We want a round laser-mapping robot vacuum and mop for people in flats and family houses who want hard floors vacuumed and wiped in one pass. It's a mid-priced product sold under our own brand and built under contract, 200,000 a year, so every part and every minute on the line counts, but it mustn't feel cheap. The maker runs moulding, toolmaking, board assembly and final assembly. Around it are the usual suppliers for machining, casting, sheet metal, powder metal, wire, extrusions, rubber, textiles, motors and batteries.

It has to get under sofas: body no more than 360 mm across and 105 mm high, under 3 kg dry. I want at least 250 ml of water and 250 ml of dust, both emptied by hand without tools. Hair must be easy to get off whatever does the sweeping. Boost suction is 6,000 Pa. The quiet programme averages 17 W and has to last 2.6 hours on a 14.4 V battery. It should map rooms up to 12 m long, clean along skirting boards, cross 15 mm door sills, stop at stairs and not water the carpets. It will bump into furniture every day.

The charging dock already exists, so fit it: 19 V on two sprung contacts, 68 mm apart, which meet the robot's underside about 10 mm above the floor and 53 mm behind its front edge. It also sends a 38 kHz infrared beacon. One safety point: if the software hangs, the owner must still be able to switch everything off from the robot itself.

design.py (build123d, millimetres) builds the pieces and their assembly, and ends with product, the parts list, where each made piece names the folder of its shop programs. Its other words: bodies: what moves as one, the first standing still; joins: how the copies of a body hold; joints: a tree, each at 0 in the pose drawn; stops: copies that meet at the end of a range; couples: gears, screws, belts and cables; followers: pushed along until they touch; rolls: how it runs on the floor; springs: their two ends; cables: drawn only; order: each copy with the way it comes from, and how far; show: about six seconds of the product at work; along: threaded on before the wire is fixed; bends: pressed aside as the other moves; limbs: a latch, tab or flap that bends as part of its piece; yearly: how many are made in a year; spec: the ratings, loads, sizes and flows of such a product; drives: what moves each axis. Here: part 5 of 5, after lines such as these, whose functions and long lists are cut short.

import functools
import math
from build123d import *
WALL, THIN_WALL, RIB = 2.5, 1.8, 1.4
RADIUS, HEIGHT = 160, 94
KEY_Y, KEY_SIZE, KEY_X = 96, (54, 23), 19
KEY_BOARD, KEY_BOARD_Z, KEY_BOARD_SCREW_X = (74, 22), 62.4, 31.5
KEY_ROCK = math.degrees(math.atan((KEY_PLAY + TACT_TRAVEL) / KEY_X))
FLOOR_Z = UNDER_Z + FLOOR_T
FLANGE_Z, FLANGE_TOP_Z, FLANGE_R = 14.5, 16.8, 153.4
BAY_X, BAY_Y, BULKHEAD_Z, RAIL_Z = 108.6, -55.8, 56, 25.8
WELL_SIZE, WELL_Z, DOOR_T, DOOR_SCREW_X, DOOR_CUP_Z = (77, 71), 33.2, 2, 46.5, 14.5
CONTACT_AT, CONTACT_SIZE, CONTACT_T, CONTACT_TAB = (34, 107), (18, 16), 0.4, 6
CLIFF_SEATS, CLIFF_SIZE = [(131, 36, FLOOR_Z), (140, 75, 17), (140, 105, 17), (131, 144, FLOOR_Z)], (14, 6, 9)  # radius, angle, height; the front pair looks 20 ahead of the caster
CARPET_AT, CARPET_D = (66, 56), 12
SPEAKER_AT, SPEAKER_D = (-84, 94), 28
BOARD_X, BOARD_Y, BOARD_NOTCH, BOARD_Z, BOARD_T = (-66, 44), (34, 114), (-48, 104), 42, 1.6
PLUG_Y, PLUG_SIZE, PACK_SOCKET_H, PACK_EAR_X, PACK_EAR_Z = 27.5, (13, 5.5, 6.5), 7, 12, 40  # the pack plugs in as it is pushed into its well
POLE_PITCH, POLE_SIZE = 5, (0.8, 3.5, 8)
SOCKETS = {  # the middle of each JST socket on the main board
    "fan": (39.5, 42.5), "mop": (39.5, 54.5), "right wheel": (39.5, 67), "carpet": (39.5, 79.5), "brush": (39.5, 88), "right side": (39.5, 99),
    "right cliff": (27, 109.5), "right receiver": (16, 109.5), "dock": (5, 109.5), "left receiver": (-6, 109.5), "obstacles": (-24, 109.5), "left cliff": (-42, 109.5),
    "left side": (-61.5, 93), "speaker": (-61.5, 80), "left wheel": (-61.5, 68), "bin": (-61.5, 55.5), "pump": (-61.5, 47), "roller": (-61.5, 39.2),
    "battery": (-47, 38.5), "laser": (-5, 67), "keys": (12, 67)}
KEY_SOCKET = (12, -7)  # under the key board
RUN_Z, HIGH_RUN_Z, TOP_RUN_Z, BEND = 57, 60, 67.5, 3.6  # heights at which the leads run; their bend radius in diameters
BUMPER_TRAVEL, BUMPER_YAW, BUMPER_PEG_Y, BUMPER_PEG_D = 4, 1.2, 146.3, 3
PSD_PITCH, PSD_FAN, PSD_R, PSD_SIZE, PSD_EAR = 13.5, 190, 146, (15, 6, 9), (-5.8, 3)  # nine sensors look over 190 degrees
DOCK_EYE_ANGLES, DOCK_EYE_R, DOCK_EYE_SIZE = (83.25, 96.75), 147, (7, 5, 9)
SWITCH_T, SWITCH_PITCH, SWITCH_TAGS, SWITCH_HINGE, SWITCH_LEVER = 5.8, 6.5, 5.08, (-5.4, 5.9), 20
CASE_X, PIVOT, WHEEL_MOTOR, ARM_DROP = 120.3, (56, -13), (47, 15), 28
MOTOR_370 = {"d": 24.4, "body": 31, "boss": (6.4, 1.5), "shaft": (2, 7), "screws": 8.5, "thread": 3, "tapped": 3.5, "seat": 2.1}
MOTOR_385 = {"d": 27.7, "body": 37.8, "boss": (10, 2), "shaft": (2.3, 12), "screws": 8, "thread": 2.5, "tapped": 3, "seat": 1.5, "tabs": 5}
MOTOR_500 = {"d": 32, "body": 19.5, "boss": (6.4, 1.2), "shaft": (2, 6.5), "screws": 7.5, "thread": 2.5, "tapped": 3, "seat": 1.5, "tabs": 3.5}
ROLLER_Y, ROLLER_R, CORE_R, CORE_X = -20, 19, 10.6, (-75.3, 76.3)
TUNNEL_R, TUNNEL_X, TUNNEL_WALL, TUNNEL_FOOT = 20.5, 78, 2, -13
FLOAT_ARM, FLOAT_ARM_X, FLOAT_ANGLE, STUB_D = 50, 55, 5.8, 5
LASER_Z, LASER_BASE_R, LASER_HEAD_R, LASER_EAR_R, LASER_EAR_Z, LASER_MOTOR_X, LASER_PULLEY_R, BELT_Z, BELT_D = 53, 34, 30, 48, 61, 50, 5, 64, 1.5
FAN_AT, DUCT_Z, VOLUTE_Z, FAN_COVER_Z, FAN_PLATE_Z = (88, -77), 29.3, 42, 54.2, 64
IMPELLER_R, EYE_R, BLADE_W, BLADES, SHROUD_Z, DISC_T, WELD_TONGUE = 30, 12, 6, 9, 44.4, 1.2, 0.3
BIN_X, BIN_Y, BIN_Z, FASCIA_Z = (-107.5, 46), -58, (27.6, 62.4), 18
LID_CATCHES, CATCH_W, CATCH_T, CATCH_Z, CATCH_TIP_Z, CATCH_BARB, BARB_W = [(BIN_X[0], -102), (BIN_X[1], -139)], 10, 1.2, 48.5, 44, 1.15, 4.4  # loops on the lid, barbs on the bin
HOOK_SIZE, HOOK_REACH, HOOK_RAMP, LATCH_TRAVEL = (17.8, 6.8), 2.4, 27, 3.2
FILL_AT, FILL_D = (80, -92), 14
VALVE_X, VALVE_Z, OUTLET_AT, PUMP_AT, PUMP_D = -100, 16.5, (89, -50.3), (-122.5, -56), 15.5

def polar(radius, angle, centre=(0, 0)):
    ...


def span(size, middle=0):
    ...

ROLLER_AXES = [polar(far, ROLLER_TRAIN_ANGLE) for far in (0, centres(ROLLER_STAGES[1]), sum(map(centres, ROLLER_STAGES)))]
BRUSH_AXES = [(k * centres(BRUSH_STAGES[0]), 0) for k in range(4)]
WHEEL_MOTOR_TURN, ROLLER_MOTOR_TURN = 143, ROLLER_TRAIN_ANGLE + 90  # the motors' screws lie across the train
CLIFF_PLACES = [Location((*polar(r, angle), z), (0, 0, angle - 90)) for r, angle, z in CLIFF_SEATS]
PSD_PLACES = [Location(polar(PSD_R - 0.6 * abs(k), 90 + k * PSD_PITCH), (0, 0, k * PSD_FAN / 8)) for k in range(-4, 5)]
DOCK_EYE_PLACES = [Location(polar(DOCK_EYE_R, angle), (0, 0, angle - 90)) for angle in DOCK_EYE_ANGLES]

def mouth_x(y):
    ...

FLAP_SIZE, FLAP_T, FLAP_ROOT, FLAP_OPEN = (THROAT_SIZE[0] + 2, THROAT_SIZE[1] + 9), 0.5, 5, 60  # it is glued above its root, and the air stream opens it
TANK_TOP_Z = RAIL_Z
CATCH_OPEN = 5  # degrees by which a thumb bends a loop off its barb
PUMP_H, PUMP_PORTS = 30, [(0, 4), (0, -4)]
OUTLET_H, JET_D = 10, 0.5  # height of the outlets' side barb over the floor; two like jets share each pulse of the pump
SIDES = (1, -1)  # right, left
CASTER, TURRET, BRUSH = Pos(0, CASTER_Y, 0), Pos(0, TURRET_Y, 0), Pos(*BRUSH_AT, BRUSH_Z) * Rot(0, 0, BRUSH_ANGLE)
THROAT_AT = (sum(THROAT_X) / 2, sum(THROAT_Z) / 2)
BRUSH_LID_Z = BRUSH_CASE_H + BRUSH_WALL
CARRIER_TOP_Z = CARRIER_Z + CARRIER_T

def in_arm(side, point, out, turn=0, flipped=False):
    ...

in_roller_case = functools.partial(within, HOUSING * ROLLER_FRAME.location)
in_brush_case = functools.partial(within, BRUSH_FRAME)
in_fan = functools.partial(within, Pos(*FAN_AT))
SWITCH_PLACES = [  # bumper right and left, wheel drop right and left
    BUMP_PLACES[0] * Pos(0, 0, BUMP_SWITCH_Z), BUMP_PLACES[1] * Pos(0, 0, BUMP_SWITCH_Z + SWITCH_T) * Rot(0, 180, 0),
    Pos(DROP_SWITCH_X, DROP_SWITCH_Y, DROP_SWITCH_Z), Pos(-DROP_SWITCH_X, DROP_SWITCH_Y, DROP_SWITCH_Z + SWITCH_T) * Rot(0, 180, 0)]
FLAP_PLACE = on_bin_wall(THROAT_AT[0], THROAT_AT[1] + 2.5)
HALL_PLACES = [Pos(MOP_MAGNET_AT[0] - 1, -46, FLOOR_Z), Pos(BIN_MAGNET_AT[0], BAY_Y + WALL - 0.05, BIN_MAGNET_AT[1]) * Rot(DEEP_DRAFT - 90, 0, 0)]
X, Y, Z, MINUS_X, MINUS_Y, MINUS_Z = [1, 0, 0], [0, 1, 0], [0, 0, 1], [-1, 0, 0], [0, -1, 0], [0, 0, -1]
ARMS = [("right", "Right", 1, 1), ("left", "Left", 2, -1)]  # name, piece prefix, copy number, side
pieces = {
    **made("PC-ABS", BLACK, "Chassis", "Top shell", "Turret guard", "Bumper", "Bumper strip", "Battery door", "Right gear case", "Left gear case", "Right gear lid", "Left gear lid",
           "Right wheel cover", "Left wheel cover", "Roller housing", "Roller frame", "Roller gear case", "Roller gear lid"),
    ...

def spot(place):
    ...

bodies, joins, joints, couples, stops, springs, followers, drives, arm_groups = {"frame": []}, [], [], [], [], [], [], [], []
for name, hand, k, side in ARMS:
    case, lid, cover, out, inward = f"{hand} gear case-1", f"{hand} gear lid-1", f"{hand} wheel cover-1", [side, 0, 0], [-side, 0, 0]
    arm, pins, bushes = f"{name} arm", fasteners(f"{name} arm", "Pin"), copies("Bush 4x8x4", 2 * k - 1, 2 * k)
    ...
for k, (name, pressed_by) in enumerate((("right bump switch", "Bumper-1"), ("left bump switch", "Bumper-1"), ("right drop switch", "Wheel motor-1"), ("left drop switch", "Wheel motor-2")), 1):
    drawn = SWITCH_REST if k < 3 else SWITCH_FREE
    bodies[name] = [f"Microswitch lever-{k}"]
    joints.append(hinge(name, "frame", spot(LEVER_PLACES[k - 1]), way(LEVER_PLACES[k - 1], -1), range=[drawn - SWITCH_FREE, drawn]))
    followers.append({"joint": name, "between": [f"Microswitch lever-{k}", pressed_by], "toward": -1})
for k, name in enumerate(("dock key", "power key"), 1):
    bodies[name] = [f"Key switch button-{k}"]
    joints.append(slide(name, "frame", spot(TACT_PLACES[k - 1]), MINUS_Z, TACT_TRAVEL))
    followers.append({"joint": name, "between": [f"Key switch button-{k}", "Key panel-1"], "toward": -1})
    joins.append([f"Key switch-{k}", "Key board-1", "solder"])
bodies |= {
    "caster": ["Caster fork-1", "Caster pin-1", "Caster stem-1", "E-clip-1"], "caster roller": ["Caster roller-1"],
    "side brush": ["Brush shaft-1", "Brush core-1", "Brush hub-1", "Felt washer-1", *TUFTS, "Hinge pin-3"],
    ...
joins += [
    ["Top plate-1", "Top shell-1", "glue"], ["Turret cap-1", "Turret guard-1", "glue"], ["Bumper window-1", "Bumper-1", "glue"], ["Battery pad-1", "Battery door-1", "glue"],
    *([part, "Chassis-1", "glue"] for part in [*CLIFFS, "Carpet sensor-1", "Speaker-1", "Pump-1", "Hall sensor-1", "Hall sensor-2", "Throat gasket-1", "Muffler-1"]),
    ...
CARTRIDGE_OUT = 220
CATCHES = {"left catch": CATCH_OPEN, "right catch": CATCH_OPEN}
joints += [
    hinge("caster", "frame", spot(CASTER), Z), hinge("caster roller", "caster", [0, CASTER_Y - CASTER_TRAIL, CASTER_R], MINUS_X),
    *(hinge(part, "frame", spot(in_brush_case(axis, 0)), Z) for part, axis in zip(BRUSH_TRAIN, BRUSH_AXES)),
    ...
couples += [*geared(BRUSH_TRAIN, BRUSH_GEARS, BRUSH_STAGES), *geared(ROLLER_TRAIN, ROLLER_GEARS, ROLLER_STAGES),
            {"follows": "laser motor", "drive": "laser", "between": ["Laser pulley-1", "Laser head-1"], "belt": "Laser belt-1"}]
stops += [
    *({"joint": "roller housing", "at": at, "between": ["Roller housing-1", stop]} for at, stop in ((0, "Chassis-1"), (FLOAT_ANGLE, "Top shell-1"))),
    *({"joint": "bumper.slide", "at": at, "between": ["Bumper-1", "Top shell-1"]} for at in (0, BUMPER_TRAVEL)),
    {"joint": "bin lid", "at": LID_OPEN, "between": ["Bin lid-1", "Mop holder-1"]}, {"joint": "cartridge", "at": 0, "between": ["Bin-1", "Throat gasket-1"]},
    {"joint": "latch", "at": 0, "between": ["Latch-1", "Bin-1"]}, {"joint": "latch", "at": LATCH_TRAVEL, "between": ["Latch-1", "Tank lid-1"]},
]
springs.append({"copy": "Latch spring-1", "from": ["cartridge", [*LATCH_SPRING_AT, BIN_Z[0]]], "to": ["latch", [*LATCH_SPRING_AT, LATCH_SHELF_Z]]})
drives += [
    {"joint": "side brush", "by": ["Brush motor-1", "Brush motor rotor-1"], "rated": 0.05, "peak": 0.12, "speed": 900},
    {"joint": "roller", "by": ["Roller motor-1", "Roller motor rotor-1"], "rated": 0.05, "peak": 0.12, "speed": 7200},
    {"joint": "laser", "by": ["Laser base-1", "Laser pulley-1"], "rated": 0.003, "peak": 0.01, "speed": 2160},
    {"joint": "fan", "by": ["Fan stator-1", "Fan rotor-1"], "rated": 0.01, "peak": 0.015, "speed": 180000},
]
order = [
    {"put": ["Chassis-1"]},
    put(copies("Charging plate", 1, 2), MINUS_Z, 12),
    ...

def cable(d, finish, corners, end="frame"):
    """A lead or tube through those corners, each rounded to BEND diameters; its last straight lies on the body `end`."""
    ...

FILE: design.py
def lead(socket, finish, *corners, d=1.3, run=RUN_Z, pin=(0, 0), end="frame"):
    """It rises from its socket to the height `run` and goes on through the corners."""
    x, y = SOCKETS[socket][0] + pin[0], SOCKETS[socket][1] + pin[1]
    return cable(d, finish, [(x, y, BOARD_Z + BOARD_T), (x, y, run), *corners], end)


def twin(socket, apart, *corners, run=RUN_Z, pin=(0, 0), **more):
    """A red and a black lead side by side, each `apart` from their middle line."""
    return [lead(socket, colour, *(Vector(corner) + shift for corner in corners[:-1]), Vector(corners[-1]) + Vector(shift.X, shift.Y), run=run + shift.Z, pin=(pin[0] + shift.X, pin[1] + shift.Y), **more)
            for colour, shift in (("red", Vector(apart)), ("black", -Vector(apart)))]


def down_to(place, run=RUN_Z):
    x, y, z = place.position
    return (x, y, run), (x, y, z)


PSD_PLUGS = [place * Pos(0, 0, CARRIER_TOP_Z + PSD_SIZE[2] + 1) for place in PSD_PLACES]
CLIFF_PLUGS = [place * Pos(0, 0, CLIFF_SIZE[2] + 2) for place in CLIFF_PLACES]
BRUSH_TAGS = [in_brush_case(BRUSH_AXES[3], BRUSH_LID_Z + MOTOR_500["body"] + MOTOR_500["tabs"], 90) * Pos(side * 0.66 * MOTOR_500["d"] / 2, 0) for side in SIDES]
ROLLER_TAGS = [in_roller_case(ROLLER_AXES[2], -MOTOR_385["body"] - MOTOR_385["tabs"], ROLLER_MOTOR_TURN) * Pos(side * 0.66 * MOTOR_385["d"] / 2, 0) for side in SIDES]
FAN_PLUG = in_fan((0, 0), FAN_PLATE_Z + 3, -60) * Pos(-15, 0)
LASER_PLUG = TURRET * Pos(0, 0, LASER_Z + 2.5) * Rot(0, 0, -75) * Pos(-LASER_BASE_R - 1, 8)
PUMP_TOP_Z, TUBE_Z = FLANGE_TOP_Z + PUMP_H + 4, FLOOR_Z + OUTLET_H

# Rails   14.4 V, 6.3 A: the pack (own protection and thermistor), through the board's fuse and main switch; 1.2 A on average, 5 A at most.
#         19 V, 0.7 A: the dock, through the charging plates and a MAX1873 charger, which ends the charge at 16.8 V by itself.
#         5 V, 3 A: TPS5430, for laser, pump and speaker.    3.3 V, 2 A: AP63203, for processors and sensors. Both run from the switched pack.
# Loads   wheel motors (0.9 A stalled), roller motor (2 A) and brush motor (0.5 A): one DRV8870 bridge each, 3.6 A; shorted windings brake.
#         To spare the gears in a jam, the bridges' shunts limit a wheel to 0.7 A and the brush to 0.28 A.
#         fan (2.4 A): its own driver, with speed input and tacho output.    pump (0.2 A): MOSFET.    speaker: PAM8302A.    laser: 5 V and UART.
# Inputs  Hall encoder and drop switch in each wheel's lead; nine analogue PSD sensors and the carpet sensor through a CD74HC4067, and four
#         cliff sensors, on the ADC; two bump switches, two dock receivers, two Hall switches (bin, mop) and the dock key on port pins.
# Stop    The power key works an LTC2954 and the main switch, a P-MOSFET: held for 2 s it cuts the pack from all drives, with or without
#         firmware. On a short press or a dropped wheel the controller turns all motors off; in a reset pull-downs do.
cables = [
    *(lead("battery", colour, (-47 + pin, 22, 62), (-36 + pin, PLUG_Y + pin / 2, 51), *down_to(Pos(-pin, PLUG_Y + pin / 2, WELL_Z + WALL + POLE_SIZE[2]), 51), d=1.8, run=62, pin=(pin, 0))
      for colour, pin in zip(("red", "black"), span(POLE_PITCH))),
    *twin("fan", (0.6, 0.9, 0), (68, 38, RUN_Z), (70, -30, RUN_Z), (FAN_PLUG * Pos(-18, 0)).position, FAN_PLUG.position),
    lead("mop", "green", (76, 36, HIGH_RUN_Z), (91, -14, 46), (92, -39.5, 32), *down_to(HALL_PLACES[0] * Pos(0, 1, 4), 22), run=HIGH_RUN_Z),
    lead("carpet", "white", *down_to(Pos(*CARPET_AT, FLOOR_Z + 11.2), HIGH_RUN_Z + 2), run=HIGH_RUN_Z + 2),
    lead("obstacles", "white", *down_to(PSD_PLUGS[5] * Pos(0, 0, 1))),
    *(cable(1, "white", [(a * Pos(-3.5, 0)).position, (a * Pos(-8, 0)).position, (*polar(PSD_R - 8.5, 90 + (k - 3.5) * PSD_PITCH), 44), (b * Pos(8, 0)).position, (b * Pos(3.5, 0)).position])
      for k, (a, b) in enumerate(zip(PSD_PLUGS, PSD_PLUGS[1:]))),
    *twin("speaker", (0.3, 0.7, 0), *down_to(Pos(SPEAKER_AT[0], SPEAKER_AT[1] - 9, FLOOR_Z + 4.2))),
    lead("bin", "green", (-70, 44, TOP_RUN_Z), *down_to(HALL_PLACES[1] * Pos(0, -1.5, 2.5), TOP_RUN_Z), run=TOP_RUN_Z),
    *twin("pump", (-0.6, 0.6, 0), (-65, -45, TOP_RUN_Z), (-94, -43, 56), (-108, -44, 31), (*polar(PUMP_D / 2, 40, PUMP_AT), 31), d=1, run=TOP_RUN_Z),
    # service loops, 150 long
    *twin("laser", (0.5, 0.5, 0.6), (-46, 70, 54), (-46, 98, 54), (-14, 98, 55), (LASER_PLUG * Pos(-22, 0)).position, LASER_PLUG.position, run=53),
    *twin("keys", (0.4, 0.4, 0.5), (31, 70, 53), (31, 101, 54), (2, 101, 55), (2, 72, 57), (KEY_SOCKET[0], 72, KEY_BOARD_Z - 2), (KEY_SOCKET[0], KEY_Y + KEY_SOCKET[1], KEY_BOARD_Z - 0.6), d=1, run=53),
    # water: from the tank's coupling to the pump, and on to the two outlets
    cable(3, "white", [(VALVE_X, -50, VALVE_Z + 9), (VALVE_X, -50, 62), *down_to(Pos(*PUMP_AT, PUMP_TOP_Z) * Pos(PUMP_PORTS[1]), 62)]),
    cable(3, "white", [*down_to(Pos(*PUMP_AT, PUMP_TOP_Z) * Pos(PUMP_PORTS[0]), 66)[::-1], (-106, -47, 66), *down_to(Pos(-OUTLET_AT[0], OUTLET_AT[1], TUBE_Z + 6.5), 66)]),
    cable(3, "white", [(6.5 - OUTLET_AT[0], OUTLET_AT[1], TUBE_Z), (-76, OUTLET_AT[1], TUBE_Z), (-60, -47.5, TUBE_Z), (73, -47.2, TUBE_Z), (80, OUTLET_AT[1], TUBE_Z), (OUTLET_AT[0] - 6.5, OUTLET_AT[1], TUBE_Z)]),
]

for (name, _, k, side), colour, cliffs in zip(ARMS, ("red", "black"), (CLIFF_PLUGS[:2], CLIFF_PLUGS[:1:-1])):
    plug, receiver = in_arm(side, polar(9.35, WHEEL_MOTOR_TURN - 90, WHEEL_MOTOR), -MOTOR_370["body"] - 6).position, DOCK_EYE_PLACES[k - 1] * Pos(0, -DOCK_EYE_SIZE[1] / 2, CARRIER_TOP_Z + 6.5)
    tab, tag, bump = (side * CONTACT_AT[0], CONTACT_AT[1] + 6), ROLLER_TAGS[k - 1], SWITCH_PLACES[k - 1] * Pos(0, -4.5, SWITCH_T / 2)
    drop = SWITCH_PLACES[k + 1] * Pos(0, 0, SWITCH_T / 2)
    slack = (54, 38, 49) if side > 0 else (-55, 48, RUN_Z)  # the wheel's lead hangs in a bow, for the arm's drop
    cables += [
        *twin(f"{name} wheel", (side * 0.5, 0.6, 0.6), slack, plug - Vector(side * 14, 0, 0), plug, d=1, pin=(0, -2), end=f"{name} arm"),
        *(lead(f"{name} wheel", "white", (side * 67, y, run), (side * 67, y, drop.position.Z + up), *((drop * Pos(along, -3.8)).position + Vector(*off) for off in ((-side * (10 + along), 0, up), (0, 0, up))), d=1, run=run, pin=(0, pin))
          for along, pin, run, y, up in ((0, 3, RUN_Z, 26, 1), (-SWITCH_TAGS, 5, RUN_Z + 1.5, 24, 0))),
        lead(f"{name} side", "blue", *down_to(cliffs[0], HIGH_RUN_Z), run=HIGH_RUN_Z, pin=(0, -2)),
        *(lead(f"{name} side", "white", (bump * Pos(along, -12)).position + Vector(0, 0, 3), (bump * Pos(along, 0)).position, d=1, pin=(0, pin)) for along, pin in ((0, 1), (-SWITCH_TAGS, 3))),
        lead(f"{name} cliff", "blue", *down_to(cliffs[1] * Pos(0, -7.5, -1)), (cliffs[1] * Pos(0, -1.5, -1)).position),
        lead(f"{name} receiver", "white", (side * 15, 122, RUN_Z), (side * 15, 122, receiver.position.Z), receiver.position),
        lead("dock", colour, (side * 29, 129, RUN_Z - 3), (side * 29, 129, FLOOR_Z + 1), (*tab, FLOOR_Z + 1), run=RUN_Z - 3, pin=(side, 0)),
        lead("brush", colour, *down_to(BRUSH_TAGS[k - 1]), pin=(0, -side)),
        lead("roller", colour, *down_to(Pos(0.6, 0) * tag, TOP_RUN_Z - 1.5), run=TOP_RUN_Z - 1.5, pin=(0, side), end="roller housing"),
    ]

product = {
    "name": "Laser-mapping robot vacuum and mop",
    "yearly": 200000,
    "pieces": pieces, "bodies": bodies, "joins": joins, "joints": joints, "stops": stops, "couples": couples, "followers": followers, "springs": springs, "drives": drives,
    "bends": [["Bellows-1", "Roller housing-1"]],
    "rolls": {"along": Y, "wheels": [["right wheel", "Tyre-1"], ["left wheel", "Tyre-2"], ["caster roller", "Caster roller-1"]]},
    "limbs": [
        *({"name": name, "of": "Bin lid-1", "box": [[wall - 3.2, y - CATCH_W, CATCH_TIP_Z - 1], [wall + 3.2, y + CATCH_W, BIN_Z[1] - 0.1]], "at": [wall + math.copysign(0.8, wall), y, BIN_Z[1]],
           "axis": Y if wall < 0 else MINUS_Y, "range": [0, CATCH_OPEN]} for name, (wall, y) in zip(CATCHES, LID_CATCHES)),
        {"name": "inlet flap", "of": "Inlet flap-1", "box": [[-FLAP_SIZE[0], -FLAP_SIZE[1], -1], [FLAP_SIZE[0], FLAP_ROOT, 2]], "at": spot(FLAP_PLACE * Pos(0, FLAP_ROOT, FLAP_T / 2)), "axis": MINUS_X, "range": [0, FLAP_OPEN]}],
    "cables": cables, "order": order,
    "show": [
        {"move": {"key panel": KEY_ROCK}, "seconds": 0.2},
        {"move": {"key panel": 0, "laser": 90, "fan": 360, "inlet flap": FLAP_OPEN}, "seconds": 0.2},
        {"move": {"roll": 300, "side brush": 720, "roller": 1440, "roller housing": FLOAT_ANGLE / 2, "laser": 1440, "fan": 2880}, "seconds": 2.3, "steady": True},
        {"move": {"bumper.slide": BUMPER_TRAVEL, "roll": 304, "side brush": 840, "laser": 1620}, "seconds": 0.4},
        {"move": {"bumper.slide": 0, "roll": 200, "caster": 180, "side brush": 1200, "roller": 2160, "roller housing": 0, "laser": 2160, "fan": 4320}, "seconds": 1.2},
        {"move": {"inlet flap": 0, "latch": LATCH_TRAVEL}, "seconds": 0.3},
        {"move": {"cartridge": CARTRIDGE_OUT}, "seconds": 1},
        {"move": CATCHES, "seconds": 0.2},
        {"move": {"bin lid": 90}, "seconds": 0.8},
    ],
    "spec": {"size": [2 * RADIUS, 2 * RADIUS, HEIGHT], "grams": 2700, "volts": 14.4, "watts": 17, "run_hours": 2.6, "flows": [
        {"of": "air", "bar": 0.06, "in": [THROAT_AT[0], ROLLER_Y - TUNNEL_R - 1, THROAT_AT[1]], "out": [FAN_AT[0] + mouth_x(27) - 2, FAN_AT[1] + 27, SHROUD_Z + 4], "open": {"inlet flap": FLAP_OPEN}, "bore": 4},
        {"of": "water", "bar": 0.01, "in": [*FILL_AT, TANK_TOP_Z - 6], "out": [VALVE_X, BAY_Y + WALL + 3.3, VALVE_Z + 8], "bore": 1}]},
}
